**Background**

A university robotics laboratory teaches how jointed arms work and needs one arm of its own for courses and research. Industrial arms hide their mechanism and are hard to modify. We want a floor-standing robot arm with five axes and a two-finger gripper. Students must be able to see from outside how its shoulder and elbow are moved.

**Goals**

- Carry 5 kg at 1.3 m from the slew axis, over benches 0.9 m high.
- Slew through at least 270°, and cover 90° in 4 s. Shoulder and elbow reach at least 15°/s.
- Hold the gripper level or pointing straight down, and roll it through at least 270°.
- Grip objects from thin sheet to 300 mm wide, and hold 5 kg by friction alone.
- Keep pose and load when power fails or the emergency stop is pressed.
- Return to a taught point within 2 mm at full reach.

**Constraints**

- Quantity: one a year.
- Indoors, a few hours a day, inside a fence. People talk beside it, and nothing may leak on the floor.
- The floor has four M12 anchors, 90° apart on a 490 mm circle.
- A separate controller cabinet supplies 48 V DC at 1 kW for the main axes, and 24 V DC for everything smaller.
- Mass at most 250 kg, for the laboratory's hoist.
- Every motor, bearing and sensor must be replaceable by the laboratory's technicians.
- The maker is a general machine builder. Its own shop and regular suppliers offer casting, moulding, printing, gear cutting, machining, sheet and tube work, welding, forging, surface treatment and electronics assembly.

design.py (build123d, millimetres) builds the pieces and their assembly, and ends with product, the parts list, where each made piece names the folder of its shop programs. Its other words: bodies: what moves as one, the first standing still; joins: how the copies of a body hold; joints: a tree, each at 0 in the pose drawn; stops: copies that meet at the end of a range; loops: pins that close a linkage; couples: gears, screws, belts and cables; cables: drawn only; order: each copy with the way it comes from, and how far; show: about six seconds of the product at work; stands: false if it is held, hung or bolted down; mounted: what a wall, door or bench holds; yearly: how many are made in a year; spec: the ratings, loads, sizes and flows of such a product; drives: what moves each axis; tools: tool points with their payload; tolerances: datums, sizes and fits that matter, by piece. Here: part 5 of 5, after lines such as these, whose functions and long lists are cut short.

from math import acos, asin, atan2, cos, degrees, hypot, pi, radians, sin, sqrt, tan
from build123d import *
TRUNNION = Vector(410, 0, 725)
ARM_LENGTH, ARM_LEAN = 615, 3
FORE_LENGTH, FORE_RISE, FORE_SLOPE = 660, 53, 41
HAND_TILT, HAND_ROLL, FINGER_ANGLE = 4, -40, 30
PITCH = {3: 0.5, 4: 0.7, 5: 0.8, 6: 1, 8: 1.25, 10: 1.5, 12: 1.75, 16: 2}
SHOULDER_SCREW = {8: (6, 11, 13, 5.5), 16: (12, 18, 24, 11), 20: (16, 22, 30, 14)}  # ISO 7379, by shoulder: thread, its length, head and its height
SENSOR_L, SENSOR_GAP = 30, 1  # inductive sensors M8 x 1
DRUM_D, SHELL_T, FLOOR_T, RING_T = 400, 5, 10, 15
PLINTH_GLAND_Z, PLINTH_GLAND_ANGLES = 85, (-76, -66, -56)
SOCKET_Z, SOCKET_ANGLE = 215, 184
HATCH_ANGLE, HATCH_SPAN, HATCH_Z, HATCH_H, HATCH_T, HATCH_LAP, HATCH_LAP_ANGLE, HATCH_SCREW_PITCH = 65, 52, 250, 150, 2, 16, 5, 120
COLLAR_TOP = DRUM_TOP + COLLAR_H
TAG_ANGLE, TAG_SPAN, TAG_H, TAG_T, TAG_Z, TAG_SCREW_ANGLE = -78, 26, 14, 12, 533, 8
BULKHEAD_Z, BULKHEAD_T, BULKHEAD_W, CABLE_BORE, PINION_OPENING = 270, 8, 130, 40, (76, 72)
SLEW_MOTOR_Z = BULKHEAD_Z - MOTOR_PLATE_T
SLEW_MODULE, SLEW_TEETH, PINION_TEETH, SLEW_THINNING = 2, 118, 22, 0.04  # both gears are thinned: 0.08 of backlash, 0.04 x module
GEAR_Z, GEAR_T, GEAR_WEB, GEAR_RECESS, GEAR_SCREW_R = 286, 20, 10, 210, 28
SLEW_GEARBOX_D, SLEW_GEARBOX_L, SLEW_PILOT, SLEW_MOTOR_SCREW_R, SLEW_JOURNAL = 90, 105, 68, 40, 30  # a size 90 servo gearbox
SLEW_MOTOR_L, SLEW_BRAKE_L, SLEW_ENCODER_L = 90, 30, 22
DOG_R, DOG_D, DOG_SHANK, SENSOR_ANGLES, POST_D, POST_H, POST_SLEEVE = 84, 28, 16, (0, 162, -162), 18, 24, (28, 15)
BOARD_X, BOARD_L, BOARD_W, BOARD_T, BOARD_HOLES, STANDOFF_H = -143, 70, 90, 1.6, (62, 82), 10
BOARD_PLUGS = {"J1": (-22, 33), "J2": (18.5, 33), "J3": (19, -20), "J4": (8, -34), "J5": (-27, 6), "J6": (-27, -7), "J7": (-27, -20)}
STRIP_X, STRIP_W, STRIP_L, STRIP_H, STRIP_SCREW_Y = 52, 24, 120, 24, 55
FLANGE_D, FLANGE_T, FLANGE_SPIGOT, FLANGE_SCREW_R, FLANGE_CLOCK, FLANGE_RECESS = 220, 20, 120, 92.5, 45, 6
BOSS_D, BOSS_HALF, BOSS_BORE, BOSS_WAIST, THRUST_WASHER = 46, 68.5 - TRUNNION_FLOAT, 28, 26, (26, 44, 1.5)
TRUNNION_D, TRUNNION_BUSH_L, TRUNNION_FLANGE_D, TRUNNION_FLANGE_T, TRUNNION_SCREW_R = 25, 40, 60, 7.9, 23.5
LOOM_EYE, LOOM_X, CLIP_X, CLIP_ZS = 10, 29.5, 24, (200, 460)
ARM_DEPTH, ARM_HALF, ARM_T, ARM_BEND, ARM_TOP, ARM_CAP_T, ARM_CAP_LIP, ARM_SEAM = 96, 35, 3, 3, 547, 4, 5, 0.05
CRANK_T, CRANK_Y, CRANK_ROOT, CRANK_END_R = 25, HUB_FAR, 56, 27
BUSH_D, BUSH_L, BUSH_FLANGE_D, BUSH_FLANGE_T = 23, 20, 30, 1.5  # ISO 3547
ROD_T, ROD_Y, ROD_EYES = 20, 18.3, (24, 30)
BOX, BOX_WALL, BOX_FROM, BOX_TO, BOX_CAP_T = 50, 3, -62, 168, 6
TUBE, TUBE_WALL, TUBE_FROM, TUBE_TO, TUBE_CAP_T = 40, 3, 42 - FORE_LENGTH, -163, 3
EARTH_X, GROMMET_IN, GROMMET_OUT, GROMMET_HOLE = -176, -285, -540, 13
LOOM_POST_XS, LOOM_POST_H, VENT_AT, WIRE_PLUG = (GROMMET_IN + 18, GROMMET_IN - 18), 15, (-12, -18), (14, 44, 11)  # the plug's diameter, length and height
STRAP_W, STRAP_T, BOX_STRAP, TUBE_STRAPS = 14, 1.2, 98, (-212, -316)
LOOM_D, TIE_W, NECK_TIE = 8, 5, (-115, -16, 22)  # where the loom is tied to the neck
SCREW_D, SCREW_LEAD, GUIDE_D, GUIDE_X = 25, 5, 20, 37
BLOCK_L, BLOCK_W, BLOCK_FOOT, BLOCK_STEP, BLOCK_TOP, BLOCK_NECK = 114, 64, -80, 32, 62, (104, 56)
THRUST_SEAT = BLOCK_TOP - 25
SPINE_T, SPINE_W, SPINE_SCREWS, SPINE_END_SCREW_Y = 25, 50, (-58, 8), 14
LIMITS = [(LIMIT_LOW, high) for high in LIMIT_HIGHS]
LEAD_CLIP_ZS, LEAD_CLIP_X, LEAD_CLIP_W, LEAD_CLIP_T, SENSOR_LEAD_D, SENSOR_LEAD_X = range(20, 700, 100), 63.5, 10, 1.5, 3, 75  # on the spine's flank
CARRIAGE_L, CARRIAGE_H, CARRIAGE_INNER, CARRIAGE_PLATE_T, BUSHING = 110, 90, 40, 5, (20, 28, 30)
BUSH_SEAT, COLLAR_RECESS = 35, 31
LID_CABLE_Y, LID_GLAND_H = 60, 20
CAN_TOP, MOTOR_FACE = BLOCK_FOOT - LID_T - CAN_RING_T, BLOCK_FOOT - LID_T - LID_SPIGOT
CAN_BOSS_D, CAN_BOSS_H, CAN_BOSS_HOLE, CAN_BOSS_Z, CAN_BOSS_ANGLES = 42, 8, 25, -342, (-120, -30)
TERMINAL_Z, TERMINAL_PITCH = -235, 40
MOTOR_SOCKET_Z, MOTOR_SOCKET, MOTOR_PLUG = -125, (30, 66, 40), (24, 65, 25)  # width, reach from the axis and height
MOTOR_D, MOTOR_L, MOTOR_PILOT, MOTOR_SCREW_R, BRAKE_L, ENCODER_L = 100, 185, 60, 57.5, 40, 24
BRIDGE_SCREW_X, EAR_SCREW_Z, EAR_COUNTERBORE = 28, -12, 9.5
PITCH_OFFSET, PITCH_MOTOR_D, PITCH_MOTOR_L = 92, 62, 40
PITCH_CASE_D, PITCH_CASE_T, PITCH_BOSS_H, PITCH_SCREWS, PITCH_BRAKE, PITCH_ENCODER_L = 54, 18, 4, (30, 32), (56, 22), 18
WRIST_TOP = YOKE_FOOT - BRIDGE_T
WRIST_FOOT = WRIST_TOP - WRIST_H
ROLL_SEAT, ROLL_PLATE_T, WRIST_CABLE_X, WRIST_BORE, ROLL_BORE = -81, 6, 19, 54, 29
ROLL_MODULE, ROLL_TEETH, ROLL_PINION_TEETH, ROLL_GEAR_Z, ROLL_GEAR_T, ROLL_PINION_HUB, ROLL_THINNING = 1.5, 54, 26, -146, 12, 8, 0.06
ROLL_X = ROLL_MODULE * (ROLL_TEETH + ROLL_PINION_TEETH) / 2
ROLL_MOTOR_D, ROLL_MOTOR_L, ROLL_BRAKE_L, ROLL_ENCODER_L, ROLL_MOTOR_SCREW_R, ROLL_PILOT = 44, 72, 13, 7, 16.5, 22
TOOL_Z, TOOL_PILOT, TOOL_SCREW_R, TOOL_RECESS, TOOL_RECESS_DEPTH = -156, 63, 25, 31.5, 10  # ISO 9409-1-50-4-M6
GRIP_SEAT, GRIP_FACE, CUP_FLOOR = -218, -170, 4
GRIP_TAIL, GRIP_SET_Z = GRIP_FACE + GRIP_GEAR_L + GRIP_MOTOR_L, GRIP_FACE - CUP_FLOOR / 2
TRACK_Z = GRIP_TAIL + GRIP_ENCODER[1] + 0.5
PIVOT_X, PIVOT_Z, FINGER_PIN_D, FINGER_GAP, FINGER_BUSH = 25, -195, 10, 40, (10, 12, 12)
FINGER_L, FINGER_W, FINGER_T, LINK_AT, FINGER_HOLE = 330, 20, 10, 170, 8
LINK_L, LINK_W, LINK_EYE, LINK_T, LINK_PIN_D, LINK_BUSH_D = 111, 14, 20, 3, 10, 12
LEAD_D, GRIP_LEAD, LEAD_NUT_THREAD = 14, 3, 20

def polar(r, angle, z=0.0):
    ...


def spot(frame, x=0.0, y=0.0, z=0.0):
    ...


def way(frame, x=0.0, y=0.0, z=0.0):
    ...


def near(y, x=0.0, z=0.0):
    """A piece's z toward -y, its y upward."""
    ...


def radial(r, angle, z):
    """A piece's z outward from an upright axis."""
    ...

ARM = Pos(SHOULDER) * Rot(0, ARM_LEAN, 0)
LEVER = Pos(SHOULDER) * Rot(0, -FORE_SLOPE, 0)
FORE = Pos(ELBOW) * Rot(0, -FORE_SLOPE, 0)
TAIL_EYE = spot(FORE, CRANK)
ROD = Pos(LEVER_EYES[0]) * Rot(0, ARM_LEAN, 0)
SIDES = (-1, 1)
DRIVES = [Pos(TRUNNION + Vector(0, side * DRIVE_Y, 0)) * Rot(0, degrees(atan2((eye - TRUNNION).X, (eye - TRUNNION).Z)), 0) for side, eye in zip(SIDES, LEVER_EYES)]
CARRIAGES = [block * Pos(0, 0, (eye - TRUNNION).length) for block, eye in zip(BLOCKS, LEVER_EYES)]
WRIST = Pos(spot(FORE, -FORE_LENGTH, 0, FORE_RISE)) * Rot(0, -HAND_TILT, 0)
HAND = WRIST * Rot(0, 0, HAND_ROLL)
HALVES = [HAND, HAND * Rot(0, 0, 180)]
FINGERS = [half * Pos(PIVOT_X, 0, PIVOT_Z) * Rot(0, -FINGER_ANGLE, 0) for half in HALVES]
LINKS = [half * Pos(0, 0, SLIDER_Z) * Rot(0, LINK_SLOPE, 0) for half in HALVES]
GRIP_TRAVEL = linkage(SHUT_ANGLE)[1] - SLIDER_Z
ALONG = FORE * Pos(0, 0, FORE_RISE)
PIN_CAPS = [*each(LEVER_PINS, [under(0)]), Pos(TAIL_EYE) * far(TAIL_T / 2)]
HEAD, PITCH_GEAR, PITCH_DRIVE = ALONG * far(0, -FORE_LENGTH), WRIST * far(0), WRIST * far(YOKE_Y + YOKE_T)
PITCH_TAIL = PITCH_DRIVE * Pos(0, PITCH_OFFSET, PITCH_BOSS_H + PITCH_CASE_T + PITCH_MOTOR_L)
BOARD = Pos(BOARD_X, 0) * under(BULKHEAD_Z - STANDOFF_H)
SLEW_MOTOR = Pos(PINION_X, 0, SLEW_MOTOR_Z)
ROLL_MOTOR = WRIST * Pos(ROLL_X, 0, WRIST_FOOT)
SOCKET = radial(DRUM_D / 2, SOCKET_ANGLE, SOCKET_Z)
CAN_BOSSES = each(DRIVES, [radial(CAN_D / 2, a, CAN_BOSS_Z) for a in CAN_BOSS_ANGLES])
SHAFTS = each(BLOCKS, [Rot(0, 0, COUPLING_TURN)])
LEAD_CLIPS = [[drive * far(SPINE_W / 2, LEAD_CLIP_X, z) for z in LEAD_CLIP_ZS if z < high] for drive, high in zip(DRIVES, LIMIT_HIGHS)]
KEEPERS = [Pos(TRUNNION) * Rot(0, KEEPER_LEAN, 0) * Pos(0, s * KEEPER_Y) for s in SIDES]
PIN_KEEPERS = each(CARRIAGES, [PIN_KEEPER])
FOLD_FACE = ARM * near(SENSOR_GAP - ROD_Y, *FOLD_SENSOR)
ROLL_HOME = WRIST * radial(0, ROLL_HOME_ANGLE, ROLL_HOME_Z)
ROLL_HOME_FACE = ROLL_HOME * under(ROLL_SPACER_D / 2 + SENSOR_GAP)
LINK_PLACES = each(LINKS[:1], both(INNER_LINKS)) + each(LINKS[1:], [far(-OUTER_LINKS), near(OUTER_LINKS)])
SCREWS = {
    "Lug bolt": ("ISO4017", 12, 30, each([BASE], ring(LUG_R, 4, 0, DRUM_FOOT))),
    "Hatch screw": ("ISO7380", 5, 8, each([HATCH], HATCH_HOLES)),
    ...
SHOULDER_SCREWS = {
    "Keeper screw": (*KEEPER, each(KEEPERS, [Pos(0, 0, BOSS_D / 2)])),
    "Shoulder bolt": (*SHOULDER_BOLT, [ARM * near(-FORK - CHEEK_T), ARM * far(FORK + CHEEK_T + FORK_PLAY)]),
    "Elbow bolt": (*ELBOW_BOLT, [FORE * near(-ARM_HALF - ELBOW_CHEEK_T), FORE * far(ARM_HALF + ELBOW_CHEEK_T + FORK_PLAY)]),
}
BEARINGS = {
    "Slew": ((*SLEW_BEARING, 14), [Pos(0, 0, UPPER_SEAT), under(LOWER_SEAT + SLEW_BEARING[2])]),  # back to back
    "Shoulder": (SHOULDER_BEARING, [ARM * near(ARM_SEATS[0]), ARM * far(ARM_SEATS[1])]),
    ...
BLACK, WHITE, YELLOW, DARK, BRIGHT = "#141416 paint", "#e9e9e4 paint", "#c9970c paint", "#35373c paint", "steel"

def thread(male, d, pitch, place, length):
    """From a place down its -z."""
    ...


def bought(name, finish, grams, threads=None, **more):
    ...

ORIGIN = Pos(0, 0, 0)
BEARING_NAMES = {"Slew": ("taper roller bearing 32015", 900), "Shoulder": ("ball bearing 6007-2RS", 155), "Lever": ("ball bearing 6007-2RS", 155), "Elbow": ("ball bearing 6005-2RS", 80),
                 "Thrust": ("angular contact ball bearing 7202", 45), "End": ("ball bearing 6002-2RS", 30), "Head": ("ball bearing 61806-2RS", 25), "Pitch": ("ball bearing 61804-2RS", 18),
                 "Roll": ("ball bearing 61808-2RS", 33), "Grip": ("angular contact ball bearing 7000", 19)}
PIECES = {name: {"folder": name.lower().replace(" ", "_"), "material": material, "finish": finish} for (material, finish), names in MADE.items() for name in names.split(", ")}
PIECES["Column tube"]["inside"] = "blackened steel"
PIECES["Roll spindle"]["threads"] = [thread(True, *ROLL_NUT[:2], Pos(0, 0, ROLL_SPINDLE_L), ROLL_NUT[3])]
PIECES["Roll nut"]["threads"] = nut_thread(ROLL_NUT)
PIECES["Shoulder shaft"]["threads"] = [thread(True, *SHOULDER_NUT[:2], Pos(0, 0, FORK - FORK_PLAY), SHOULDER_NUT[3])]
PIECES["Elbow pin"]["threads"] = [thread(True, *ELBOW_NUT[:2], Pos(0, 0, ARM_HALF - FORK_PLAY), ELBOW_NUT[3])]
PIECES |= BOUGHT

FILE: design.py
PIECES |= {f"{kind} {which} ring": bought(name, BRIGHT, round(grams * share)) for kind, (name, grams) in BEARING_NAMES.items() for which, share in (("inner", 0.35), ("outer", 0.65))}
for name, (standard, d, length, _) in SCREWS.items():
    if standard == "ISO7380-2":
        PIECES[name] = bought(f"flanged button head screw M{d} x {length}", "zinc steel", 3, [thread(True, d, PITCH[d], ORIGIN, length)])
    else:
        PIECES[name] = {"bought": f"{standard} M{d}x{length}", "finish": "zinc steel" if name == "Lug bolt" else "blackened steel"}
for name, (d, length, _) in SHOULDER_SCREWS.items():
    size, thread_l, *_ = SHOULDER_SCREW[d]
    PIECES[name] = bought(f"shoulder screw ISO 7379 {d} x {length}, M{size}", "blackened steel", {8: 25, 16: 75, 20: 150}[d], [thread(True, size, PITCH[size], Pos(0, 0, -length), thread_l)])

# How many copies there are of each piece that has more than one
COUNT = dict.fromkeys("Shoulder cheek, Column fin, Trunnion bush, Arm shell, Elbow cheek, Lever pin, Elbow gusset, Box rib, Grommet, Tube strap, Lower block, Trunnion, Retainer, Spine, End plate, "
                      "Carriage, Ball screw, Ball nut, Thrust nut, Coupling, Can lid, Drive motor, Drive rotor, Drive brake, Drive encoder, Can ring, Can tube, Can floor, Can gland, Can plug, "
                      "Terminal block, Coupling guard, Felt ring, Stop tube, Pin keeper, Drive socket, Slew seal, Thrust washer, Keeper washer, Keeper nut, Post nut, Cable clip, Grip rod, Rod pin, "
                      "End cover, Carriage plate, Screw key, Motor key, Lid gland, Link pin, Pad, Pad strip".split(", "), 2)
COUNT |= dict.fromkeys("Standoff, Motor plate washer, Link bush, Guide rod, Buffer, Limit sensor, Limit sensor nut, Can boss, Finger bush, Finger bar, Bar strip, Finger pin, Finger link, Link sleeve".split(", "), 4)
COUNT |= {"Slew sensor": len(SENSOR_ANGLES), "Slew sensor nut": len(SENSOR_ANGLES), "Plinth gland": len(PLINTH_GLAND_ANGLES), "Dowel": 3, "Ball bushing": 8}
COUNT |= {"Pin cap": len(PIN_CAPS), "Lead clip": sum(map(len, LEAD_CLIPS))}
COUNT |= {name: len(row[-1]) for name, row in (SCREWS | SHOULDER_SCREWS).items()}
COUNT |= {f"{kind} {which} ring": len(places) for kind, (_, places) in BEARINGS.items() for which in ("inner", "outer")}


def copies(names, half=None):
    """The copies of the pieces named; with half, only those of the near (0) or far (1) drive, or of one finger. A name with a number stands for itself."""
    out = []
    for name in names.split(", "):
        every = [name] if name[-1].isdigit() else [f"{name}-{k + 1}" for k in range(COUNT.get(name, 1))]
        out += every if half is None or len(every) == 1 else every[half * len(every) // 2:(half + 1) * len(every) // 2]
    return out


def on_spine(name, k):
    """A drive's lead clips, or their screws; the near drive has one more."""
    return ", ".join(f"{name}-{k * len(LEAD_CLIPS[0]) + n + 1}" for n in range(len(LEAD_CLIPS[k])))


def joins(kind, *pairs, half=None):
    """Each copy of a pair's first piece to the second: to its only copy, or in equal shares to its several."""
    out = []
    for pair in pairs:
        first, second = (copies(name, half) for name in pair.split(" + "))
        out += [[copy, second[k * len(second) // len(first)], kind] for k, copy in enumerate(first)]
    return out


X, Y, Z = Vector(1, 0, 0), Vector(0, 1, 0), Vector(0, 0, 1)
AXES, HANDS, LINK_SIDES = ("elbow", "shoulder"), ("right", "left"), ("first", "second")
BODIES = {
    "base": copies("Floor ring"),
    "slew pinion": copies("Slew output, Pinion key, Slew pinion, Pinion screw"),
    "column": copies("Spindle, Slew inner ring, Seal sleeve, Slew nut, Slew gear, Gear screw, Slew dog, Dowel, Turning flange, Spindle screw, Column flange, Column screw, Column tube, Column cap, Cross bar, "
                     "Shoulder cheek, Column fin, Near bracket, Far bracket, Bracket screw, Trunnion boss, Trunnion bush, Thrust washer, Keeper screw, Keeper washer, Keeper nut, "
                     "Shoulder shaft, Shoulder spacer, Lever spacer, Arm spacer, Shoulder nut, Shoulder inner ring, Lever inner ring, Shoulder bolt, Cap grommet, Boss strap"),
    "upper arm": copies("Arm hub, Shoulder outer ring, Arm shell, Arm cap, Elbow cheek, Shoulder lever, Lever boss, Lever pin-2, Pin cap-2, Pin screw-2, Elbow pin, Elbow spacer, Elbow inner ring, Elbow nut, "
                        "Elbow bolt, Cable clip, Fold pad, Fold buffer, Fold tab, Fold sensor, Fold sensor nut"),
    "elbow lever": copies("Elbow lever, Lever outer ring, Lever cover, Cover screw, Lever pin-1, Pin cap-1, Pin screw-1"),
    "push rod": copies("Push rod, Link bush-1, Link bush-2"),
    "forearm": copies("Forearm box, Front cap, Rear cap, Forearm neck, Forearm tube, Tube cap, Elbow hub, Elbow outer ring, Elbow gusset, Box rib, Anchor screw, Earth screw, Tail, Tail pin, Tail cap, "
                      "Pin cap-3, Pin screw-3, Pin screw-4, Vent screw, Loom post, Post nut, Wire plug, Wrist head, Head screw, Grommet, Box strap, Tube strap, Neck tie, Pitch stop, Circular spline, "
                      "Spline screw, Head outer ring, Pitch inner ring"),
    "wrist": copies("Near yoke, Far yoke, Pitch outer ring, Pitch gearmotor, Pitch brake, Pitch encoder, Pitch screw, Wrist bridge, Yoke screw, Bridge screw, Ear screw, Wrist housing, Roll outer ring, Roll plate, "
                    "Roll plate screw, Roll gearmotor, Roll brake, Roll encoder, Roll motor screw, Roll stop, Roll sensor, Roll sensor nut, Flexspline, Flexspline screw, Yoke dowel, Head inner ring, "
                    "Contact block, Contact screw"),
    "pitch shaft": copies("Pitch output, Pitch key, Wave generator, Wave screw"),
    "roll pinion": copies("Roll output, Roll pinion, Roll pinion screw"),
    "hand": copies("Roll spindle, Roll inner ring, Roll spacer, Roll nut, Roll dog, Tool dowel, Palm, Tool screw, Motor cup, Cup screw, Grip gearmotor, Track holder, Track disc, Grip motor screw, "
                   "Grip outer ring, Grip rod, Rod pin, Rod screw, Finger bush"),
    "grip screw": copies("Lead screw, Grip inner ring, Grip locknut, Grip coupling, Grip output"),
    "slider": copies("Slider, Lead nut, Link screw"),
}
for k in (0, 1):
    BODIES[f"{AXES[k]} drive"] = copies("Lower block, Trunnion, Trunnion screw, Retainer, Retainer screw, Thrust outer ring, Buffer, Guide rod, Spine, Spine screw, Limit sensor, Limit sensor nut, End plate, End screw, "
                                        "End outer ring, Can lid, Lid screw, Drive motor, Drive brake, Drive encoder, Motor screw, Can ring, Can tube, Can floor, Can boss, Can gland, Can plug, "
                                        "Can screw, Terminal block, Terminal screw, Drive socket, Felt ring, Stop tube, Rod stud, Guide screw, Coupling guard, Guard screw, Lid gland, End cover", k)
    BODIES[f"{AXES[k]} drive"] += copies(on_spine("Lead clip", k)) + copies(on_spine("Lead clip screw", k))
    BODIES[f"{AXES[k]} carriage"] = copies(f"Carriage, Carriage plate, Ball bushing, Ball nut, Nut screw, Link bush-{k + 3}, Pin keeper, Pin keeper screw", k)
    BODIES[f"{AXES[k]} screw"] = copies("Ball screw, Thrust inner ring, Thrust nut, End inner ring, Screw key, Coupling, Coupling screw, Motor key, Drive rotor", k)
    BODIES[f"{HANDS[k]} finger"] = copies("Finger bar, Bar strip, Finger pin, Link pin, Finger screw, Pad, Pad screw, Pad strip", k)
    for n, side in enumerate(LINK_SIDES):
        BODIES[f"{HANDS[k]} {side} link"] = copies(f"Finger link-{2 * k + n + 1}, Link sleeve-{2 * k + n + 1}")
BODIES["shoulder drive"] += copies("Stop sleeve")

JOINS = [
    # MIG fillets; the arm's two shells are butt welded and ground flush. Both forks are reamed in line after welding, and spacers, retainers and spines are faced to suit
    *joins("weld", "Plinth shell + Floor ring", "Plinth ring + Plinth shell", "Drum shell + Foot ring", "Bulkhead + Drum shell", "Stop post + Bulkhead", "Drum rim + Drum shell",
           "Column tube + Column flange", "Column cap + Column tube", "Shoulder cheek + Column cap", "Shoulder cheek + Column tube", "Shoulder cheek + Cross bar", "Column fin + Column tube",
           "Near bracket + Trunnion boss", "Far bracket + Trunnion boss", "Near bracket + Column fin-1", "Far bracket + Column fin-2",
           "Arm shell + Arm hub", "Arm shell-1 + Arm shell-2", "Arm shell + Arm cap", "Elbow cheek + Arm shell", "Fold pad + Arm shell-1", "Fold pad + Arm shell-2", "Fold tab + Arm shell-1", "Fold tab + Arm shell-2",
           "Shoulder lever + Arm hub", "Lever boss + Shoulder lever", "Front cap + Forearm box", "Rear cap + Forearm box", "Forearm neck + Front cap",
           "Tube cap + Forearm neck", "Tube cap + Forearm tube", "Elbow gusset + Elbow hub", "Elbow gusset + Forearm box", "Box rib + Forearm box", "Tail + Rear cap",
           "Can ring + Can tube", "Can floor + Can tube", "Can boss + Can tube"),
    # Seals, dowels, spring pins, lined bushes and ball bushings are drawn at their nominal sizes, and grip by their makers' oversize; the gripper's coupling has set screws of its own
    *joins("press", "Slew seal + Bearing housing", "Slew outer ring + Bearing housing", "Slew inner ring-1 + Spindle", "Head outer ring + Wrist head",
           "Dowel-1 + Spindle", "Dowel-2 + Spindle", "Dowel-3 + Turning flange", "Slew dog + Slew gear", "Pitch stop + Wrist head", "Yoke dowel + Near yoke",
           "Roll stop + Wrist housing", "Roll dog + Roll spindle", "Link sleeve + Finger link",
           "Trunnion bush + Trunnion boss", "Shoulder outer ring + Arm hub", "Lever outer ring + Elbow lever", "Elbow outer ring + Elbow hub", "Lever pin-1 + Elbow lever", "Lever pin-2 + Lever boss",
           "Link bush-1 + Push rod", "Link bush-2 + Push rod", "Link bush-3 + Carriage-1", "Link bush-4 + Carriage-2", "Ball bushing + Carriage", "End inner ring + Ball screw",
           "Pitch outer ring + Far yoke", "Roll outer ring-2 + Wrist housing", "Tool dowel + Roll spindle", "Rod pin + Palm", "Rod pin + Grip rod", "Finger bush + Palm",
           "Grip coupling + Grip output"),
    *joins("glue", "Post sleeve + Stop post", "Felt ring + Retainer", "Stop tube + Retainer", "Stop sleeve + End plate-2",
           "Buffer-1 + End plate-1", "Buffer-2 + Stop tube-1", "Buffer-3 + Stop sleeve", "Buffer-4 + Stop tube-2",
           "Thrust washer + Trunnion boss", "Cable clip + Arm shell-2", "Wire plug + Forearm tube", "Pad strip + Pad", "Bar strip + Finger bar", "Track holder + Grip gearmotor", "Track disc + Track holder"),
    *joins("clamp", "Coupling + Ball screw", "Coupling + Drive rotor"),
    *joins("tie", "Boss strap + Trunnion boss", "Box strap + Forearm box", "Tube strap + Forearm tube", "Neck tie + Forearm neck"),
]


def joint(name, on, moves, frame, axis, span=None, kind="hinge"):
    return {"name": name, "type": kind, "on": on, "moves": moves, "at": frame.position, "axis": axis, **({"range": span} if span else {})}


WRIST_BEND = 90 + HAND_TILT - FORE_SLOPE
# Each range is the axis's own. The elbow's lever works from 20 degrees below level to 98 above, so shoulder and elbow don't reach all their ends together,
# and the controller keeps the pads clear of column and floor. The robot works inside a fence, which is not drawn
JOINTS = [
    joint("slew", "base", "column", Pos(0, 0, COLLAR_TOP), Z, [-150, 150]),
    joint("shoulder", "column", "upper arm", ARM, -Y, [ARM_LEAN - 20, ARM_LEAN + 60]),
    joint("elbow", "upper arm", "forearm", FORE, Y, [FORE_SLOPE - 60, FORE_SLOPE + 20]),
    joint("wrist pitch", "forearm", "wrist", WRIST, Y, [WRIST_BEND - 90, WRIST_BEND + 90]),
    joint("wrist roll", "wrist", "hand", WRIST * Pos(0, 0, TOOL_Z), way(WRIST, z=1), [-150 - HAND_ROLL, 150 - HAND_ROLL]),
    joint("grip", "hand", "slider", LINKS[0], way(HAND, z=1), [0, GRIP_TRAVEL], "slide"),
    joint("slew pinion", "base", "slew pinion", SLEW_MOTOR, Z),
    joint("elbow lever", "column", "elbow lever", LEVER * near(CRANK_T / 2 - CRANK_Y), -Y),
    joint("push rod", "elbow lever", "push rod", ROD * near(-ROD_Y - ROD_T / 2), Y),
    joint("pitch shaft", "wrist", "pitch shaft", PITCH_DRIVE, Y),
    joint("roll pinion", "wrist", "roll pinion", ROLL_MOTOR, way(WRIST, z=1)),
    joint("grip screw", "hand", "grip screw", HAND * Pos(0, 0, GRIP_SEAT), way(HAND, z=1)),
]
LOOPS = [{"between": ["push rod", "forearm"], "at": TAIL_EYE - Y * (ROD_Y + ROD_T / 2), "axis": Y}]
COUPLES = [
    {"follows": "slew pinion", "drive": "slew", "ratio": -SLEW_TEETH / PINION_TEETH, "between": ["Slew pinion-1", "Slew gear-1"]},
    {"follows": "pitch shaft", "drive": "wrist pitch", "ratio": -121, "between": ["Wave generator-1", "Circular spline-1"], "unit": True},
    {"follows": "roll pinion", "drive": "wrist roll", "ratio": -ROLL_TEETH / ROLL_PINION_TEETH, "between": ["Roll pinion-1", "Roll spindle-1"]},
    {"follows": "grip screw", "drive": "grip", "ratio": -360 / GRIP_LEAD, "between": ["Lead screw-1", "Lead nut-1"], "unit": True},
]
for k, (axis, hand) in enumerate(zip(AXES, HANDS)):
    up, across = way(DRIVES[k], z=1), way(HALVES[k], y=1)
    JOINTS += [
        joint(f"{axis} trunnion", "column", f"{axis} drive", Pos(TRUNNION + Y * SIDES[k] * (BOSS_HALF - TRUNNION_BUSH_L / 2)), Y),
        joint(f"{axis} carriage", f"{axis} drive", f"{axis} carriage", CARRIAGES[k], up, kind="slide"),
        joint(f"{axis} screw", f"{axis} drive", f"{axis} screw", DRIVES[k] * Pos(0, 0, THRUST_SEAT), up),
        joint(f"{hand} finger", "hand", f"{hand} finger", FINGERS[k], -across),
    ]
    LOOPS += [{"between": [f"{axis} carriage", ("elbow lever", "upper arm")[k]], "at": spot(CARRIAGES[k], y=BUSH_SEAT - BUSH_L / 2), "axis": Y}]
    for side, place in zip(LINK_SIDES, LINK_PLACES[2 * k:]):
        JOINTS.append(joint(f"{hand} {side} link", "slider", f"{hand} {side} link", place * Pos(0, 0, LINK_T / 2), across))
        LOOPS.append({"between": [f"{hand} {side} link", f"{hand} finger"], "at": spot(place, LINK_L, 0, LINK_T), "axis": across})
    COUPLES.append({"follows": f"{axis} screw", "drive": f"{axis} carriage", "ratio": -360 / SCREW_LEAD, "between": copies("Ball screw, Ball nut", k), "unit": True})


# ---- Order of assembly
def put(names, toward=Z, travel=60, half=None):
    return {"put": [names] if names[0] == "@" else copies(names, half), "from": toward, "travel": travel}


def group(name, *steps):
    return {"group": name, "steps": list(steps)}


def bearing(kind, number, toward, travel=40):
    return put(f"{kind} inner ring-{number}, {kind} outer ring-{number}", toward, travel)


def each_own_way(name, places, travel=30):
    return [put(f"{name}-{k + 1}", way(place, z=1), travel) for k, place in enumerate(places)]


def sideways(name, paths):
    return [{"put": [f"{name}-{k + 1}"], "path": path} for k, path in enumerate(paths)]

def drive_steps(k):
    up, back, out, keeper, name = way(DRIVES[k], z=1), way(DRIVES[k], x=1), Y * SIDES[k], way(KEEPERS[k], z=1), AXES[k]
    gland, plug = (way(boss, z=1) for boss in CAN_BOSSES[2 * k:2 * k + 2])
    keyed, clamp = way(SHAFTS[k], x=1), way(SHAFTS[k], y=1)
    add_on = lambda names, toward=up, travel=60: put(names, toward, travel, k)
    return [
        group(f"{name} carriage", add_on("Carriage"), add_on(f"Ball bushing-{4 * k + 1}, Ball bushing-{4 * k + 3}"), add_on(f"Ball bushing-{4 * k + 2}, Ball bushing-{4 * k + 4}", -up),
              add_on(f"Link bush-{k + 3}", -out), add_on("Carriage plate")),
        group(f"{name} stop", add_on("Retainer"), add_on("Felt ring"), add_on("Stop tube"), add_on(f"Buffer-{2 * k + 2}")),
        group(f"{name} screw", add_on("Ball screw, Ball nut"), add_on(f"@{name} carriage", -up, 620), add_on("Nut screw"), add_on(f"@{name} stop", -up, 260),
              bearing("Thrust", 2 * k + 1, -up, 130), bearing("Thrust", 2 * k + 2, -up, 120), add_on("Thrust nut", -up, 100), add_on("Screw key", keyed, 10)),
        group(f"{name} motor", add_on("Drive motor, Drive rotor, Drive brake, Drive encoder, Drive socket"), add_on("Motor key", keyed, 10)),
        group(f"{name} can", add_on("Can tube"), add_on("Can ring"), add_on("Can floor", -up), add_on(f"Can boss-{2 * k + 1}", gland), add_on(f"Can boss-{2 * k + 2}", plug),
              add_on("Terminal block", up, 200) | {"path": [-gland * 30, up * 200]}, add_on("Terminal screw", gland), add_on("Can gland", gland), add_on("Can plug", plug)),
        group(f"{name} drive", add_on("Lower block"), add_on("Rod stud"), add_on("Trunnion", -out), add_on("Trunnion screw", -out), add_on(f"@{name} screw", up, 130),
              *[{"put": copies(f"Retainer screw-{4 * k + n}, Retainer screw-{4 * k + n + 1}"), "path": [up * 25, Y * side * 60]} for n, side in ((1, 1), (3, -1))],
              add_on("Guide rod", up, 720), add_on("Spine", back), add_on("Spine screw", back), add_on("Limit sensor", back), add_on("Limit sensor nut", back),
              add_on(f"Buffer-{2 * k + 1}", up, 140), *([add_on("Stop sleeve", up, 140)] if name == "shoulder" else []),
              add_on("End plate"), bearing("End", k + 1, up), add_on("End cover"), add_on("End screw"), add_on("Guide screw"), add_on("Coupling", -up, 80),
              add_on("Can lid", -up), add_on("Lid screw", -up), add_on(f"@{name} motor", -up, 80), add_on("Motor screw"), add_on("Coupling screw", clamp), add_on("Coupling guard", out),
              add_on("Guard screw", out), add_on("Lid gland", up, 12), put(on_spine("Lead clip", k), Y, 20), put(on_spine("Lead clip screw", k), Y, 20), add_on(f"@{name} can", -up, 300), add_on("Can screw")),
        put(f"@{name} drive", out, 220),
        add_on("Pin keeper", way(PIN_KEEPERS[k], x=1)), add_on("Pin keeper screw", -out, 20),
        add_on("Keeper screw", keeper, 70), add_on("Keeper washer", -keeper, 20), add_on("Keeper nut", -keeper, 20),
    ]


def link_steps(k):
    across, first, second = way(HALVES[k], y=1), 2 * k + 1, 2 * k + 2
    return [*(group(f"link {n}", put(f"Finger link-{n}"), put(f"Link sleeve-{n}", way(LINK_PLACES[n - 1], z=1), 20)) for n in (first, second)),
            put(f"@link {first}", -across, 30), put("Link pin", across, 70, k), put(f"@link {second}", across, 30)]


def finger_steps(k):
    across, tip, steps = way(HALVES[k], y=1), way(FINGERS[k], z=-1), []
    for n, side in zip((2 * k + 1, 2 * k + 2), SIDES):
        steps += [group(f"bar {n}", put(f"Finger bar-{n}"), put(f"Finger pin-{n}", across * -side, 30), put(f"Finger screw-{2 * n - 1}", across * side, 30), put(f"Bar strip-{n}", way(FINGERS[k], x=-1), 20)),
                  put(f"@bar {n}", across * side, 30), put(f"Finger screw-{2 * n}", across * side, 30)]
    return [*steps, put("Pad", tip, 30, k), put("Pad screw", tip, 30, k), put("Pad strip", way(FINGERS[k], x=-1), 20, k)]


ARM_UP, ARM_BACK, FORE_BACK, FORE_UP, HAND_UP, HAND_SIDE = way(ARM, z=1), way(ARM, x=1), way(FORE, x=1), way(FORE, z=1), way(HAND, z=1), way(HAND, y=1)
ORDER = [
    put("Floor ring"), put("Plinth shell"), put("Plinth ring"), *each_own_way("Plinth gland", [radial(0, a, 0) for a in PLINTH_GLAND_ANGLES]),
    group("slew drive", put("Slew gearbox, Slew motor, Slew brake, Slew encoder, Slew output"), put("Motor plate"), put("Slew motor screw"), put("Pinion key", X), put("Slew pinion"), put("Pinion screw", Y)),
    group("slew unit", put("Bearing housing"), put("Grease nipple", polar(1, HATCH_ANGLE), 20), bearing("Slew", 1, Z, 60), bearing("Slew", 2, -Z, 60), put("Slew seal-1"), put("Slew seal-2", -Z), put("Collar"),
          put("Housing screw"), put("Spindle", Z, 300), put("Seal sleeve", -Z), put("Slew nut", -Z), put("Dowel-1", -Z), put("Slew gear", -Z), put("Gear screw", -Z), put("Slew dog", -Z)),
    # The slew drive goes in after the gear. Its plate is slid until a dial on the rim reads 0.08 of backlash where the mesh is tightest, and tightened; the sensors are then set on the dog
    group("drum", put("Foot ring"), put("Drum shell"), put("Bulkhead", Z, 240), put("Stop post"), put("Drum rim"), put("Post sleeve"), put("Top plate"), put("Rim screw"), put("@slew unit", Z, 260),
          put("Collar screw", Z, 80), put("@slew drive", -Z, 200), put("Motor plate washer", -Z, 140), put("Motor plate screw", -Z, 140), put("Slew sensor", -Z), put("Slew sensor nut", -Z),
          put("Standoff", -Z), put("Junction board", -Z, 140), put("Board screw", -Z), put("Terminal strip", -Z, 140), put("Strip screw", -Z), put("Base socket", polar(1, SOCKET_ANGLE))),
    put("@drum", Z, 160), put("Lug bolt"), put("Red tag", polar(1, TAG_ANGLE)), *each_own_way("Tag screw", SCREWS["Tag screw"][-1]),
    put("Dowel-2"), put("Turning flange"), put("Spindle screw"), put("Dowel-3"),
    put("Hatch cover", polar(1, HATCH_ANGLE)), *each_own_way("Hatch screw", SCREWS["Hatch screw"][-1]),
    group("bracket", put("Trunnion boss"), put("Near bracket", -Y), put("Far bracket", Y)),
    group("column", put("Column flange"), put("Column tube"), put("Column fin", X), put("Column cap"), put("Cross bar"), put("Shoulder cheek-1", -Y), put("Shoulder cheek-2", Y),
          put("@bracket", X), put("Bracket screw", -Y, 30, 0), put("Bracket screw", Y, 30, 1), put("Trunnion bush-1", -Y), put("Trunnion bush-2", Y), put("Cap grommet"),
          put("Thrust washer-1", -Y), put("Thrust washer-2", Y), {"put": copies("Boss strap"), "in_place": "tied"}),
    put("@column"), *sideways("Column screw", [(Z * 45, polar(120, FLANGE_CLOCK + 60 * k)) for k in range(6)]),
    group("elbow lever", put("Elbow lever"), bearing("Lever", 2, Y), put("Lever spacer", -Y), bearing("Lever", 1, -Y), put("Lever cover", -Y), put("Cover screw", -Y), put("Lever pin-1", -Y, 70)),
    group("upper arm", put("Arm hub"), put("Arm shell-1", -Y), put("Arm shell-2", Y), put("Arm cap", ARM_UP), put("Elbow cheek-1", -Y), put("Elbow cheek-2", Y), put("Shoulder lever", ARM_BACK),
          put("Lever boss", Y), put("Fold pad", ARM_BACK), put("Fold tab", ARM_BACK), put("Fold buffer", ARM_BACK), put("Fold sensor", Y), put("Fold sensor nut", Y), put("Cable clip", Y, 20),
          put("Lever pin-2", Y, 70), put("Pin cap-2", -Y), put("Pin screw-2", -Y), bearing("Shoulder", 2, Y), put("Arm spacer", -Y, 100), bearing("Shoulder", 1, -Y, 70),
          put("Shoulder spacer", -Y), put("@elbow lever", -Y), put("Shoulder shaft", -Y, 160), put("Shoulder nut", Y)),
    put("@upper arm", Z, 120), put("Shoulder bolt-1", -Y), put("Shoulder bolt-2", Y),
    group("head", put("Wrist head"), bearing("Head", 1, -Y), put("Circular spline, Flexspline, Wave generator", Y), put("Spline screw", Y)),
    group("forearm", put("Forearm box"), put("Front cap", -FORE_BACK), put("Rear cap", FORE_BACK), put("Forearm neck", -FORE_BACK), put("Tube cap", -FORE_BACK, 80), put("Forearm tube", -FORE_BACK, 80),
          put("Tail", FORE_BACK), put("Elbow hub", -FORE_UP), put("Elbow gusset-1", -Y), put("Elbow gusset-2", Y), put("Box rib-1", -Y), put("Box rib-2", Y),
          put("Anchor screw", -Y, 30, 0), put("Anchor screw", Y, 30, 1), put("Earth screw", -Y),
          bearing("Elbow", 2, Y), put("Elbow spacer", -Y), bearing("Elbow", 1, -Y), put("Elbow pin", -Y, 90), put("Elbow nut", Y), put("@head", -FORE_BACK, 70), put("Head screw", Y),
          put("Grommet-1", FORE_UP), put("Grommet-2", -FORE_UP), {"put": copies("Box strap, Tube strap, Neck tie"), "in_place": "tied"},
          put("Vent screw", FORE_BACK, 20), put("Post nut", FORE_UP, 20), put("Loom post", FORE_UP, 30), put("Wire plug", FORE_UP, 20)),
    group("push rod", put("Push rod"), put("Link bush-1", -Y), put("Link bush-2", -Y)),
    put("@push rod", Y, 120), put("Pin cap-1", Y, 20), put("Pin screw-1", Y),
    put("@forearm", ARM_UP, 100), put("Elbow bolt-1", -Y), put("Elbow bolt-2", Y), put("Tail pin", -Y, 70), put("Pin cap-3", Y), put("Pin screw-3", Y), put("Tail cap", -Y), put("Pin screw-4", -Y),
    *drive_steps(0), *drive_steps(1),
    group("pitch drive", put("Far yoke"), bearing("Pitch", 1, -Y), put("Pitch gearmotor, Pitch brake, Pitch encoder, Pitch output", Y, 90), put("Pitch screw", -Y), put("Pitch key", way(WRIST, x=1), 10)),
    put("@pitch drive", Y, 90), put("Wave screw", -Y),
    group("near yoke", put("Near yoke"), put("Yoke dowel", -Y)),
    put("@near yoke", -Y), put("Flexspline screw", -Y),
    put("Wrist bridge", -HAND_UP), put("Yoke screw", -HAND_UP, 30), put("Contact block", -HAND_UP), put("Contact screw", -HAND_UP, 30),
    group("roll spindle", put("Roll spindle"), put("Roll dog", HAND_UP), put("Tool dowel", -HAND_UP)),
    group("roll unit", put("Wrist housing"), put("Roll stop", -HAND_UP), bearing("Roll", 2, -HAND_UP), put("Roll plate", -HAND_UP), put("Roll plate screw", -HAND_UP),
          put("@roll spindle", -HAND_UP, 100), put("Roll spacer", HAND_UP, 70), bearing("Roll", 1, HAND_UP), put("Roll nut", HAND_UP), put("Roll sensor", way(ROLL_HOME, z=1), 40), put("Roll sensor nut", way(ROLL_HOME, z=1), 20),
          put("Roll gearmotor, Roll brake, Roll encoder, Roll output", HAND_UP, 120), put("Roll motor screw", -HAND_UP), put("Roll pinion", -HAND_UP), put("Roll pinion screw", way(WRIST, x=1))),
    put("@roll unit", -HAND_UP, 120), put("Bridge screw, Ear screw", HAND_UP, 90), put("Pitch stop", Y, 80),
    group("grip motor", put("Motor cup"), put("Grip gearmotor, Grip output", HAND_UP), put("Track holder", HAND_UP), put("Track disc", HAND_UP), put("Grip motor screw", -HAND_UP),
          put("Grip coupling", -HAND_UP)),
    group("slider", put("Lead screw, Lead nut"), put("Slider", -HAND_UP)),
    group("gripper", put("Palm"), put("Finger bush-1, Finger bush-4", -HAND_SIDE), put("Finger bush-2, Finger bush-3", HAND_SIDE), put("Grip rod", -HAND_UP), put("Rod pin", -HAND_SIDE, 40),
          bearing("Grip", 1, HAND_UP, 70), bearing("Grip", 2, HAND_UP, 70), put("@slider", -HAND_UP, 200), put("Grip locknut", HAND_UP), put("Rod screw", -HAND_UP), put("@grip motor", HAND_UP),
          put("Cup screw", -HAND_SIDE), *link_steps(0), *link_steps(1), put("Link screw-1", -HAND_SIDE), put("Link screw-2", HAND_SIDE), *finger_steps(0), *finger_steps(1)),
    put("@gripper", -HAND_UP, 110), *sideways("Tool screw", [(-HAND_UP * 70, way(HAND, *polar(120, 90 * k))) for k in range(4)]),
]


# ---- Cables
def run(body, frame, *points):
    return [(body, spot(frame, *point)) for point in points]


def cable(d, finish, *runs):
    """At each point it heads along the circle through that point and its neighbours."""
    bodies, points = zip(*(point for stretch in runs for point in stretch))
    steps = [b - a for a, b in zip(points, points[1:])]
    headings = [steps[0], *(a / a.length**2 + b / b.length**2 for a, b in zip(steps, steps[1:])), steps[-1]]
    return {"d": d, "finish": finish, "through": [[body, point, heading.normalized()] for body, point, heading in zip(bodies, points, headings)]}


def in_base(*points):
    return run("base", ORIGIN, *points)


def from_strip(y, x=0):
    return run("base", Pos(STRIP_X + x, y, BULKHEAD_Z - STRIP_H), (0, 0, 0), (0, 0, -8))


def to_plug(name):
    return run("base", BOARD * Pos(*BOARD_PLUGS[name], BOARD_T + (10 if name == "J1" else 7.5)), (0, 0, 8), (0, 0, 0))


def out_of_plinth(k):
    return run("base", radial(DRUM_D / 2, PLINTH_GLAND_ANGLES[k], PLINTH_GLAND_Z), (0, 0, -30), (0, 0, -10), (0, 0, 27), (0, 0, 35))


def into_can(k):
    return run(f"{AXES[k]} drive", CAN_BOSSES[2 * k], (0, 0, 36), (0, 0, 26), (0, 0, -4))


def can_leads(k):
    """The cable keeps its size from the gland to the terminal block, which is wired before it is screwed in, and on to the motor's plug.
    That pigtail lies half a turn round the motor: the plug is mated with the can 130 low and turned under it, and the can is then lifted and turned home."""
    body = f"{AXES[k]} drive"
    block = DRIVES[k] * Rot(0, 0, CAN_BOSS_ANGLES[0])
    inside, on_drive = lambda *points: run(body, block, *points), lambda *points: run(body, DRIVES[k], *points)
    box, plug, tail = MOTOR_SOCKET_Z - MOTOR_SOCKET[2] / 2, MOTOR_SOCKET_Z - MOTOR_SOCKET[2] - MOTOR_PLUG[2] / 2, MOTOR_FACE - MOTOR_L
    leads = [cable(10, "black rubber", inside((74, 0, CAN_BOSS_Z), (70, 0, CAN_BOSS_Z), (45, -10, CAN_BOSS_Z), (32, -33, -338), (26, -55, -317), (24, -61, -288), (33, -57, -259), (53, -39, -239),
                                               (65, -18, TERMINAL_Z), (68, -10, TERMINAL_Z))),
             cable(10, "black rubber", inside((68, 10, TERMINAL_Z), *(polar(64 - n, 30 * n, TERMINAL_Z + 10 * n - 5) for n in range(1, 7))), on_drive((MOTOR_PLUG[0] / 2, 57, plug)))]
    for d, y, r, z in ((4, 56, 43, tail - BRAKE_L / 2), (3, 62, 28, tail - BRAKE_L - ENCODER_L / 2)):
        leads.append(cable(d, "grey rubber", on_drive((-MOTOR_SOCKET[0] / 2, y, box), (-19, y, box), *(polar(out, 128, at) for out, at in ((y + 4, box - 20), (y + 4, box - 50), (y + 4, z + 30), (y + 4, z + 16), (y - 11, z), (r, z))))))
    for z, side in zip(LIMITS[k], (1, -1)):  # the sensors' leads lie clipped on the spine's flank, and enter the can by the lid's gland
        back, x, flank = CARRIAGE_L / 2 + SENSOR_GAP + SENSOR_L, SENSOR_LEAD_X + side * 1.6, (SPINE_W + SENSOR_LEAD_D) / 2
        clipped = [(x, flank, at + s * LEAD_CLIP_W) for at in reversed(LEAD_CLIP_ZS) if at < z for s in (1, 0, -1)]
        leads.append(cable(SENSOR_LEAD_D, "black rubber", on_drive((back, 0, z), (back + 3, 0, z), (back + 15, 13, z - 7), (back + 4, 28, z - 24), (x + 2, flank + 1, z - 46), *clipped, (x - 7, 36, -14 - side),
                                                                   (46, 49, -27 - 2 * side), (17 + side, 58, -34 - 2 * side),
                                                                   *((side * 1.7, LID_CABLE_Y, at) for at in (BLOCK_FOOT + LID_GLAND_H + 6, BLOCK_FOOT + LID_GLAND_H, BLOCK_FOOT, MOTOR_SOCKET_Z)))))
    return leads


def up_column(y):
    """Up the hollow spindle and round the back of the shoulder hub to the arm's far side. A turn in the column is the slack for slew and shoulder."""
    turn, start = [polar(42 - y, 180 + 60 * k, 800 + 12 * k) for k in range(8)], BULKHEAD_Z - 18
    return (in_base((STRIP_X - STRIP_W / 2, y, start), (34, y, start), (12.8, y, start + 8.8), (4, y, start + 30), (4, y, start + 50))
            + run("column", ORIGIN, (4, y, 560), (4, y, 620), (-22 + y, 26, 760), *turn, (32, y - 12, 903), (38, y - 4, 926), (54, y, 942), (76, y, 952))
            + run("upper arm", ARM, (58, y, -8), (57 + y / 2, 4 + y, 50), (59 + y, 31 + y / 2, 100), (42 + y, 43, 144)))


def through_column(side):
    """On to the forearm's underside, with a bight on the arm as slack for the elbow, and a loop on the forearm for the wrist."""
    y, low, clip, strap = 3.5 * side, -TUBE / 2 - 3.2, ARM_HALF + 4.1, TUBE_STRAPS[1]
    clips = [(CLIP_X + y, clip, z + s * STRAP_W) for z in CLIP_ZS for s in (-1, 0, 1)]
    over, back = [(CLIP_X - 28 + (28 + y) * cos(radians(a)), clip, CLIP_ZS[1] + 22 + (28 + y) * sin(radians(a))) for a in (45, 90, 135, 180)], [(-58 + (28 - y) * cos(radians(a)), 43, 376 - (28 - y) * sin(radians(a))) for a in (0, 45, 90, 135)]
    loop = [(x + 24 * cos(radians(a)), 28 - y + out, -12 + 24 * sin(radians(a))) for x, a, out in ((-548, 270, 0), (-548, 225, 0), (-548, 180, 0), (-548, 135, 0), (-548, 90, 0), (-500, 90, 2), (-500, 45, 5), (-500, 0, 9), (-500, -45, 13), (-500, -90, 14))]
    return (up_column(y) + run("upper arm", ARM, *clips, *over, *back, (-132, 26, 414 + 3 * y))
            + run("forearm", ALONG, (-250 + y, 15 - y, -44), (-280, 11 - y, low - 2), (strap + 10, 10 - 0.9 * y, low), (strap - 10, 10 - 0.9 * y, low), (-400, 14 - y, low - 1), (-470, 22 - y, -32), *loop))


# The cabinet, which is not drawn, runs on 220 V mains and feeds the base socket:
#   48 V, 21 A   through the stop button's two-channel contactor, to the shoulder's driver, limited to 8 A, and the elbow's, to 6.5 A, with 10 A fuses, and to the slew's, of 6 A peak with a 6 A fuse
#   24 V, 10 A   through the same contactor, to three drivers with 4 A fuses, limited to 4.3 A for the pitch, 3 A for the roll and 2.6 A for the grip, and to five brake outputs of 0.8 A
#   24 V, 1 A    always on, to the junction board's J1 and the nine sensors; the board makes 5 V, 1 A for the six encoders
# The socket's 55 poles, two in parallel for each 48 V lead, go to the terminal strip. One joins the frame to the cabinet's earth, under a screw of the strip. From there:
#   slew motor        48 V driver 1 (6 A), own 2 x 1.5 mm2 lead; brake output 1; its encoder, with index, to J3, home and limit sensors to J5, J6 and J7, signals back by J4
#   shoulder, elbow   48 V drivers 2 and 3, brake outputs 2 and 3, encoders and two limit sensors each: a 10 mm cable, 2 x 1.5 + 2 x 0.34 + 9 x 0.14 mm2, to each motor's plug
#   fold sensor       a 3 mm lead through the hollow spindle; it halts both screw drives, and then lets them move only away from it
#   wrist pitch       24 V driver 4, brake output 4 and the absolute encoder, which needs no home sensor: the blue loom, 2 x 0.75 + 8 x 0.14 mm2
#   wrist roll        24 V driver 5, brake output 5, encoder and home sensor: a 6 mm lead, 2 x 0.5 + 8 x 0.14 mm2, through the hollow spindle
#   grip              24 V driver 6 and encoder: the same lead to the contact block, whose sprung pins meet the gripper's track disc as it is bolted on
# The pale wire bonds the wrist to the forearm. The loops on the floor are the slack for the slew.
# The stop button stands at the cabinet. It drops the contactor, and all five brakes close by their springs; the gripper's screw locks itself.
SENSOR_FEET = [polar(DOG_R, a, GEAR_Z - SENSOR_GAP - SENSOR_L) for a in SENSOR_ANGLES]
SLEW_TAIL, ROLL_TAIL = SLEW_MOTOR_Z - SLEW_GEARBOX_L - SLEW_MOTOR_L, WRIST_FOOT + ROLL_MOTOR_L
ROLL_SIDE, PITCH_SIDE = ROLL_MOTOR_D / 2 - 1, PITCH_MOTOR_D / 2
CABLES = [
    cable(14, "black rubber", run("base", SOCKET, (0, 0, 22), (0, 0, 32)), in_base((-272, -38, 194), (-268, -90, 142), (-249, -218, 70), (-236, -290, 38), (-256, -400, 10), (-310, -470, 7))),
    cable(14, "black rubber", run("base", SOCKET, (0, 0, 8), (0, 0, -14)), in_base((-130, -10, 186), (-16, -4, 172), (STRIP_X - 11, 0, 197)), from_strip(0)[::-1]),
    cable(10, "black rubber", from_strip(-42, -5), in_base((42, -76, 130)), out_of_plinth(0), in_base((60, -300, 58), (30, -388, 22), (-52, -470, 7), (-132, -520, 7), (-166, -574, 7), (-136, -624, 7), (-78, -604, 7), (-26, -516, 10), (56, -421, 35), (186, -290, 100)),
          run("column", ORIGIN, (236, -270, 202), (300, -270, 293), (385, -258, 366)), into_can(0)),
    cable(10, "black rubber", from_strip(-31), in_base((58, -70, 130)), out_of_plinth(1), in_base((102, -266, 58), (50, -346, 16), (-120, -402, 7), (-172, -496, 7), (-226, -528, 7), (-268, -484, 8), (-234, -424, 14), (-146, -362, 50), (-36, -296, 92), (34, -286, 110), (118, -260, 134), (222, -236, 168)),
          run("column", ORIGIN, (355, -186, 190), (464, -130, 172), (540, -70, 200), (528, -40, 300), (496, -22, 364)), into_can(1)),
    cable(LOOM_D, "#2a62a0 rubber", from_strip(-18, 5), in_base((78, -64, 130)), out_of_plinth(2), in_base((136, -256, 54), (62, -356, 14), (-112, -411, 7), (-163, -503, 7), (-227, -540, 7), (-280, -485, 7), (-241, -414, 16), (-150, -351, 52), (-36, -284, 94), (44, -272, 110), (128, -242, 140), (226, -222, 180)),
          run("column", ORIGIN, (343, -196, 214), (402, -136, 246), (420, -56, 325), (428, -14, 431), (438, -4, 560), *(TRUNNION + (LOOM_X, 0, s * STRAP_W) for s in SIDES), (384, 0, 890), (300, -2, 1030)),
          run("upper arm", ARM, (160, 0, 225), (106, 0, 385), (84, 0, 500), (72, 14, 590)),
          run("forearm", ALONG, (92, 36, -36), (140, 43, -2), (154, 18, 34), (132, -9, 31), (BOX_STRAP + 8, -BOX / 4, 29), (BOX_STRAP - 8, -BOX / 4, 29),
              (-20, -BOX / 4, 29.5), (-68, -14, 29.5), NECK_TIE, (-170, -15, 46), (-215, -5, 80), (-262, 0, 76),
              (GROMMET_IN, 0, 36), (GROMMET_IN, 0, 25), (GROMMET_IN, 0, 15), (GROMMET_IN - 26, 0, -10), (GROMMET_IN - 60, 0, -10),
              (GROMMET_OUT + 60, 0, 10), (GROMMET_OUT + 26, 0, 10), (GROMMET_OUT, 0, -15), (GROMMET_OUT, 0, -25), (GROMMET_OUT, 0, -32)),
          run("wrist", WRIST, (136, -4, 16), (142, 31, -38), (125, 64, -39), (94, 73, -21), (70, 62, -9), (49, 49, -6), (35, 46, -6), (27, 46, -6))),
    *(cable(3, "grey rubber", run("wrist", PITCH_TAIL * Rot(0, 0, turn), (PITCH_SIDE, 0, -15), (PITCH_SIDE + 2, 0, -15), (PITCH_SIDE + 2 + (z + 15) / 2, 0, (z - 15) / 2), (PITCH_SIDE + 2, 0, z), (r, 0, z)))
      for turn, r, z in ((-20, PITCH_BRAKE[0] / 2, PITCH_BRAKE[1] / 2), (0, 18, PITCH_BRAKE[1] + PITCH_ENCODER_L / 2))),
    cable(6, "black rubber", through_column(1), run("forearm", ALONG, (-550, 38, -43)), run("wrist", WRIST, (104, 30, -6), (110, 14, -38), (103, 3, -59), (88, 0, -66), (ROLL_X + ROLL_SIDE, 0, -66))),
    cable(6, "black rubber", through_column(-1), run("forearm", ALONG, (-550, 45, -39)),
          run("wrist", WRIST, (86, 38, 8), (66, 31, -19), (46, 19, -28), (33, 10, -29.5), (23.5, 3.2, -36.5), (19.6, 0.4, -46), (WRIST_CABLE_X, 0, WRIST_TOP))),
    cable(2, "black rubber", run("hand", HAND, (10, 0, TRACK_Z), (10, 0, GRIP_TAIL))),
    *(cable(2.5, "grey rubber", run("wrist", WRIST * Pos(ROLL_X, 0, ROLL_TAIL) * Rot(0, 0, turn), (r, 0, z), *((ROLL_SIDE + 10 * sin(radians(a)), 0, z - 10 + 10 * cos(radians(a))) for a in range(0, 181, 45))))
      for turn, r, z in ((-30, 20, ROLL_BRAKE_L / 2), (-55, 17, ROLL_BRAKE_L + 2))),
    cable(3, "black rubber", run("wrist", ROLL_HOME_FACE, (0, 0, -SENSOR_L), (0, 0, -SENSOR_L - 2)), run("wrist", WRIST, (52, -45, -92), (59, -42, -78), (ROLL_X, -28, -70), (ROLL_X, -ROLL_SIDE, -70))),
    cable(3, "black rubber", up_column(8.5), run("upper arm", ARM, (44, 40, 200), (56, 40, 252), (76, 33, 282)), run("upper arm", FOLD_FACE, (0, 0, -SENSOR_L - 5), (0, 0, -SENSOR_L))),
    cable(2.5, "#cfc794 rubber", run("forearm", ALONG, (EARTH_X, -23, 6.5), (EARTH_X, -23, 14), (EARTH_X + 3, -14, 28), (EARTH_X - 5, -2, 31), (TUBE_STRAPS[0] + WIRE_PLUG[1] / 2, 0, TUBE / 2 + WIRE_PLUG[2]))),
    cable(2.5, "#cfc794 rubber", run("forearm", ALONG, (TUBE_STRAPS[0] - WIRE_PLUG[1] / 2, 0, TUBE / 2 + WIRE_PLUG[2]), (-240, 2, 30), (-254, 22, 20), (-264, 25, -12), (-286, 20, -30), (TUBE_STRAPS[1] + 10, 10, -29), (TUBE_STRAPS[1] - 10, 10, -29),
                                     (-354, 24, -29), (-370, 25, -14), (-356, 24, 0), (-342, 29, -14), (-356, 26, -34), (-390, -8, -29), (-462, -12, -40), (-542, -18, -48)), run("wrist", WRIST, (52, -27, -26), (BRIDGE_SCREW_X + 4.3, -27, -39))),
    cable(6, "black rubber", from_strip(20), in_base((60, 18, 148), (82, 12, 120), (102, 8, 115))),
    cable(4, "black rubber", from_strip(28, 6), in_base((64, 26, 110), (84, 20, SLEW_TAIL - 11), (109, 11, SLEW_TAIL - SLEW_BRAKE_L / 2))),
    cable(4, "grey rubber", in_base(*((x, 0, SLEW_TAIL - SLEW_BRAKE_L - SLEW_ENCODER_L / 2) for x in (114, 100)), (-40, 30, 80), (-116, 22, 186)), to_plug("J3")),
    cable(4, "red rubber", from_strip(-10, -8), in_base((10, -30, 210), (-120, -52, 212), (-158, -38, 222)), to_plug("J1")),
    cable(4, "red rubber", from_strip(-24, -8), in_base((10, -42, 220), (-96, -38, 222)), to_plug("J2")),
    cable(5, "grey rubber", from_strip(36), in_base((20, 38, 204), (-104, 38, 206)), to_plug("J4")),
    *(cable(3, "black rubber", in_base(foot, foot - 10 * Z, *ways), to_plug(plug)) for foot, ways, plug in zip(SENSOR_FEET, (
        [(72, 8, 228), (20, 12, 224), (-100, 8, 228), (-155, -6, 228)], [(-100, 28, 230), (-156, 12, 229)], [(-100, -20, 234), (-152, 10, 222), (-167, 18, 231)]), ("J5", "J6", "J7"))),
    *can_leads(0), *can_leads(1),
]

product = {
    "name": "Five-axis laboratory robot arm with screw drives",
    "yearly": 1,
    "pieces": PIECES,
    "bodies": BODIES,
    "joins": JOINS,
    "joints": JOINTS,
    "stops": [{"joint": "grip", "at": 0, "between": ["Slider-1", "Rod screw-1"]}, {"joint": "grip", "at": GRIP_TRAVEL, "between": ["Pad strip-1", "Pad strip-2"]}],
    "loops": LOOPS,
    "couples": COUPLES,
    "drives": [
        # 0.64 N m x 536 at an efficiency of 0.7 is 240 N m. The driver's 6 A sets the peak, which puts 52 N m and 2.5 kN on the gearbox, and bends its shaft by 60 MPa.
        # The mesh has 0.04 degrees of play and the gearbox 0.02; the seals' drag holds the column within it, and the controller ends each move from the same side
        {"joint": "slew", "by": ["Slew gearbox-1", "Slew output-1"], "rated": 170, "peak": 270, "speed": 30, "brake": True},
        # 2.86 N m on a 5 mm lead gives 3.2 kN; the ratings take 2.2 kN, at the flattest angle between screw and lever
        {"joint": "shoulder", "by": ["Drive motor-2", "Drive rotor-2"], "rated": 300, "peak": 480, "speed": 19, "brake": True},
        {"joint": "elbow", "by": ["Drive motor-1", "Drive rotor-1"], "rated": 200, "peak": 320, "speed": 20, "brake": True, "with": "shoulder"},
        # 0.7 N m x 121 at an efficiency of 0.6 is 51 N m; the strain wave gear sets the peak
        {"joint": "wrist pitch", "by": ["Pitch gearmotor-1", "Pitch output-1"], "rated": 45, "peak": 70, "speed": 35, "brake": True},
        {"joint": "wrist roll", "by": ["Roll gearmotor-1", "Roll output-1"], "rated": 10, "peak": 20, "speed": 60, "brake": True},
        # 2.4 N m on a 3 mm lead at an efficiency of 0.36; the screw locks itself. The links are a toggle: 1800 N gives 100 N a pad when shut, 135 at 80 mm and 330 at 250,
        # so the driver lowers the current with the opening, which it counts from the open stop, and opens at a third of the current. The fingers flex off the dead centre, and bear the peak at any opening
        {"joint": "grip", "by": ["Grip gearmotor-1", "Grip output-1"], "rated": 1800, "peak": 2000, "speed": 7},
    ],
    "tools": [{"on": "Palm-1", "at": spot(HAND, z=PIVOT_Z - FINGER_L * cos(radians(FINGER_ANGLE))), "payload_kg": 5}],
    # Each dowel's hole is reamed through both pieces while they are bolted together on their pilot
    "tolerances": {"together": [["Spindle", "Slew gear"], ["Spindle", "Turning flange"], ["Turning flange", "Column flange"]]},
    "cables": CABLES,
    "order": ORDER,
    "show": [
        {"move": {"slew": 35, "shoulder": 45, "elbow": 30, "wrist pitch": 19, "wrist roll": 40}, "seconds": 1.6},
        {"move": {"grip": 71}, "seconds": 0.8},
        {"move": {"shoulder": 15, "elbow": 45, "wrist pitch": -26}, "seconds": 1},
        {"move": {"slew": -60, "wrist roll": 130}, "seconds": 1.5},
        {"move": {"shoulder": 40, "elbow": 25, "wrist pitch": 19}, "seconds": 0.9},
        {"move": {"grip": 0}, "seconds": 0.6},
        {"move": {"slew": 0, "shoulder": 0, "elbow": 0, "wrist pitch": 0, "wrist roll": 0}, "seconds": 1.4},
    ],
    "stands": False,
    "mounted": ["Floor ring-1"],
    "spec": {"grams": 180000, "volts": 48, "watts": 1000},
}
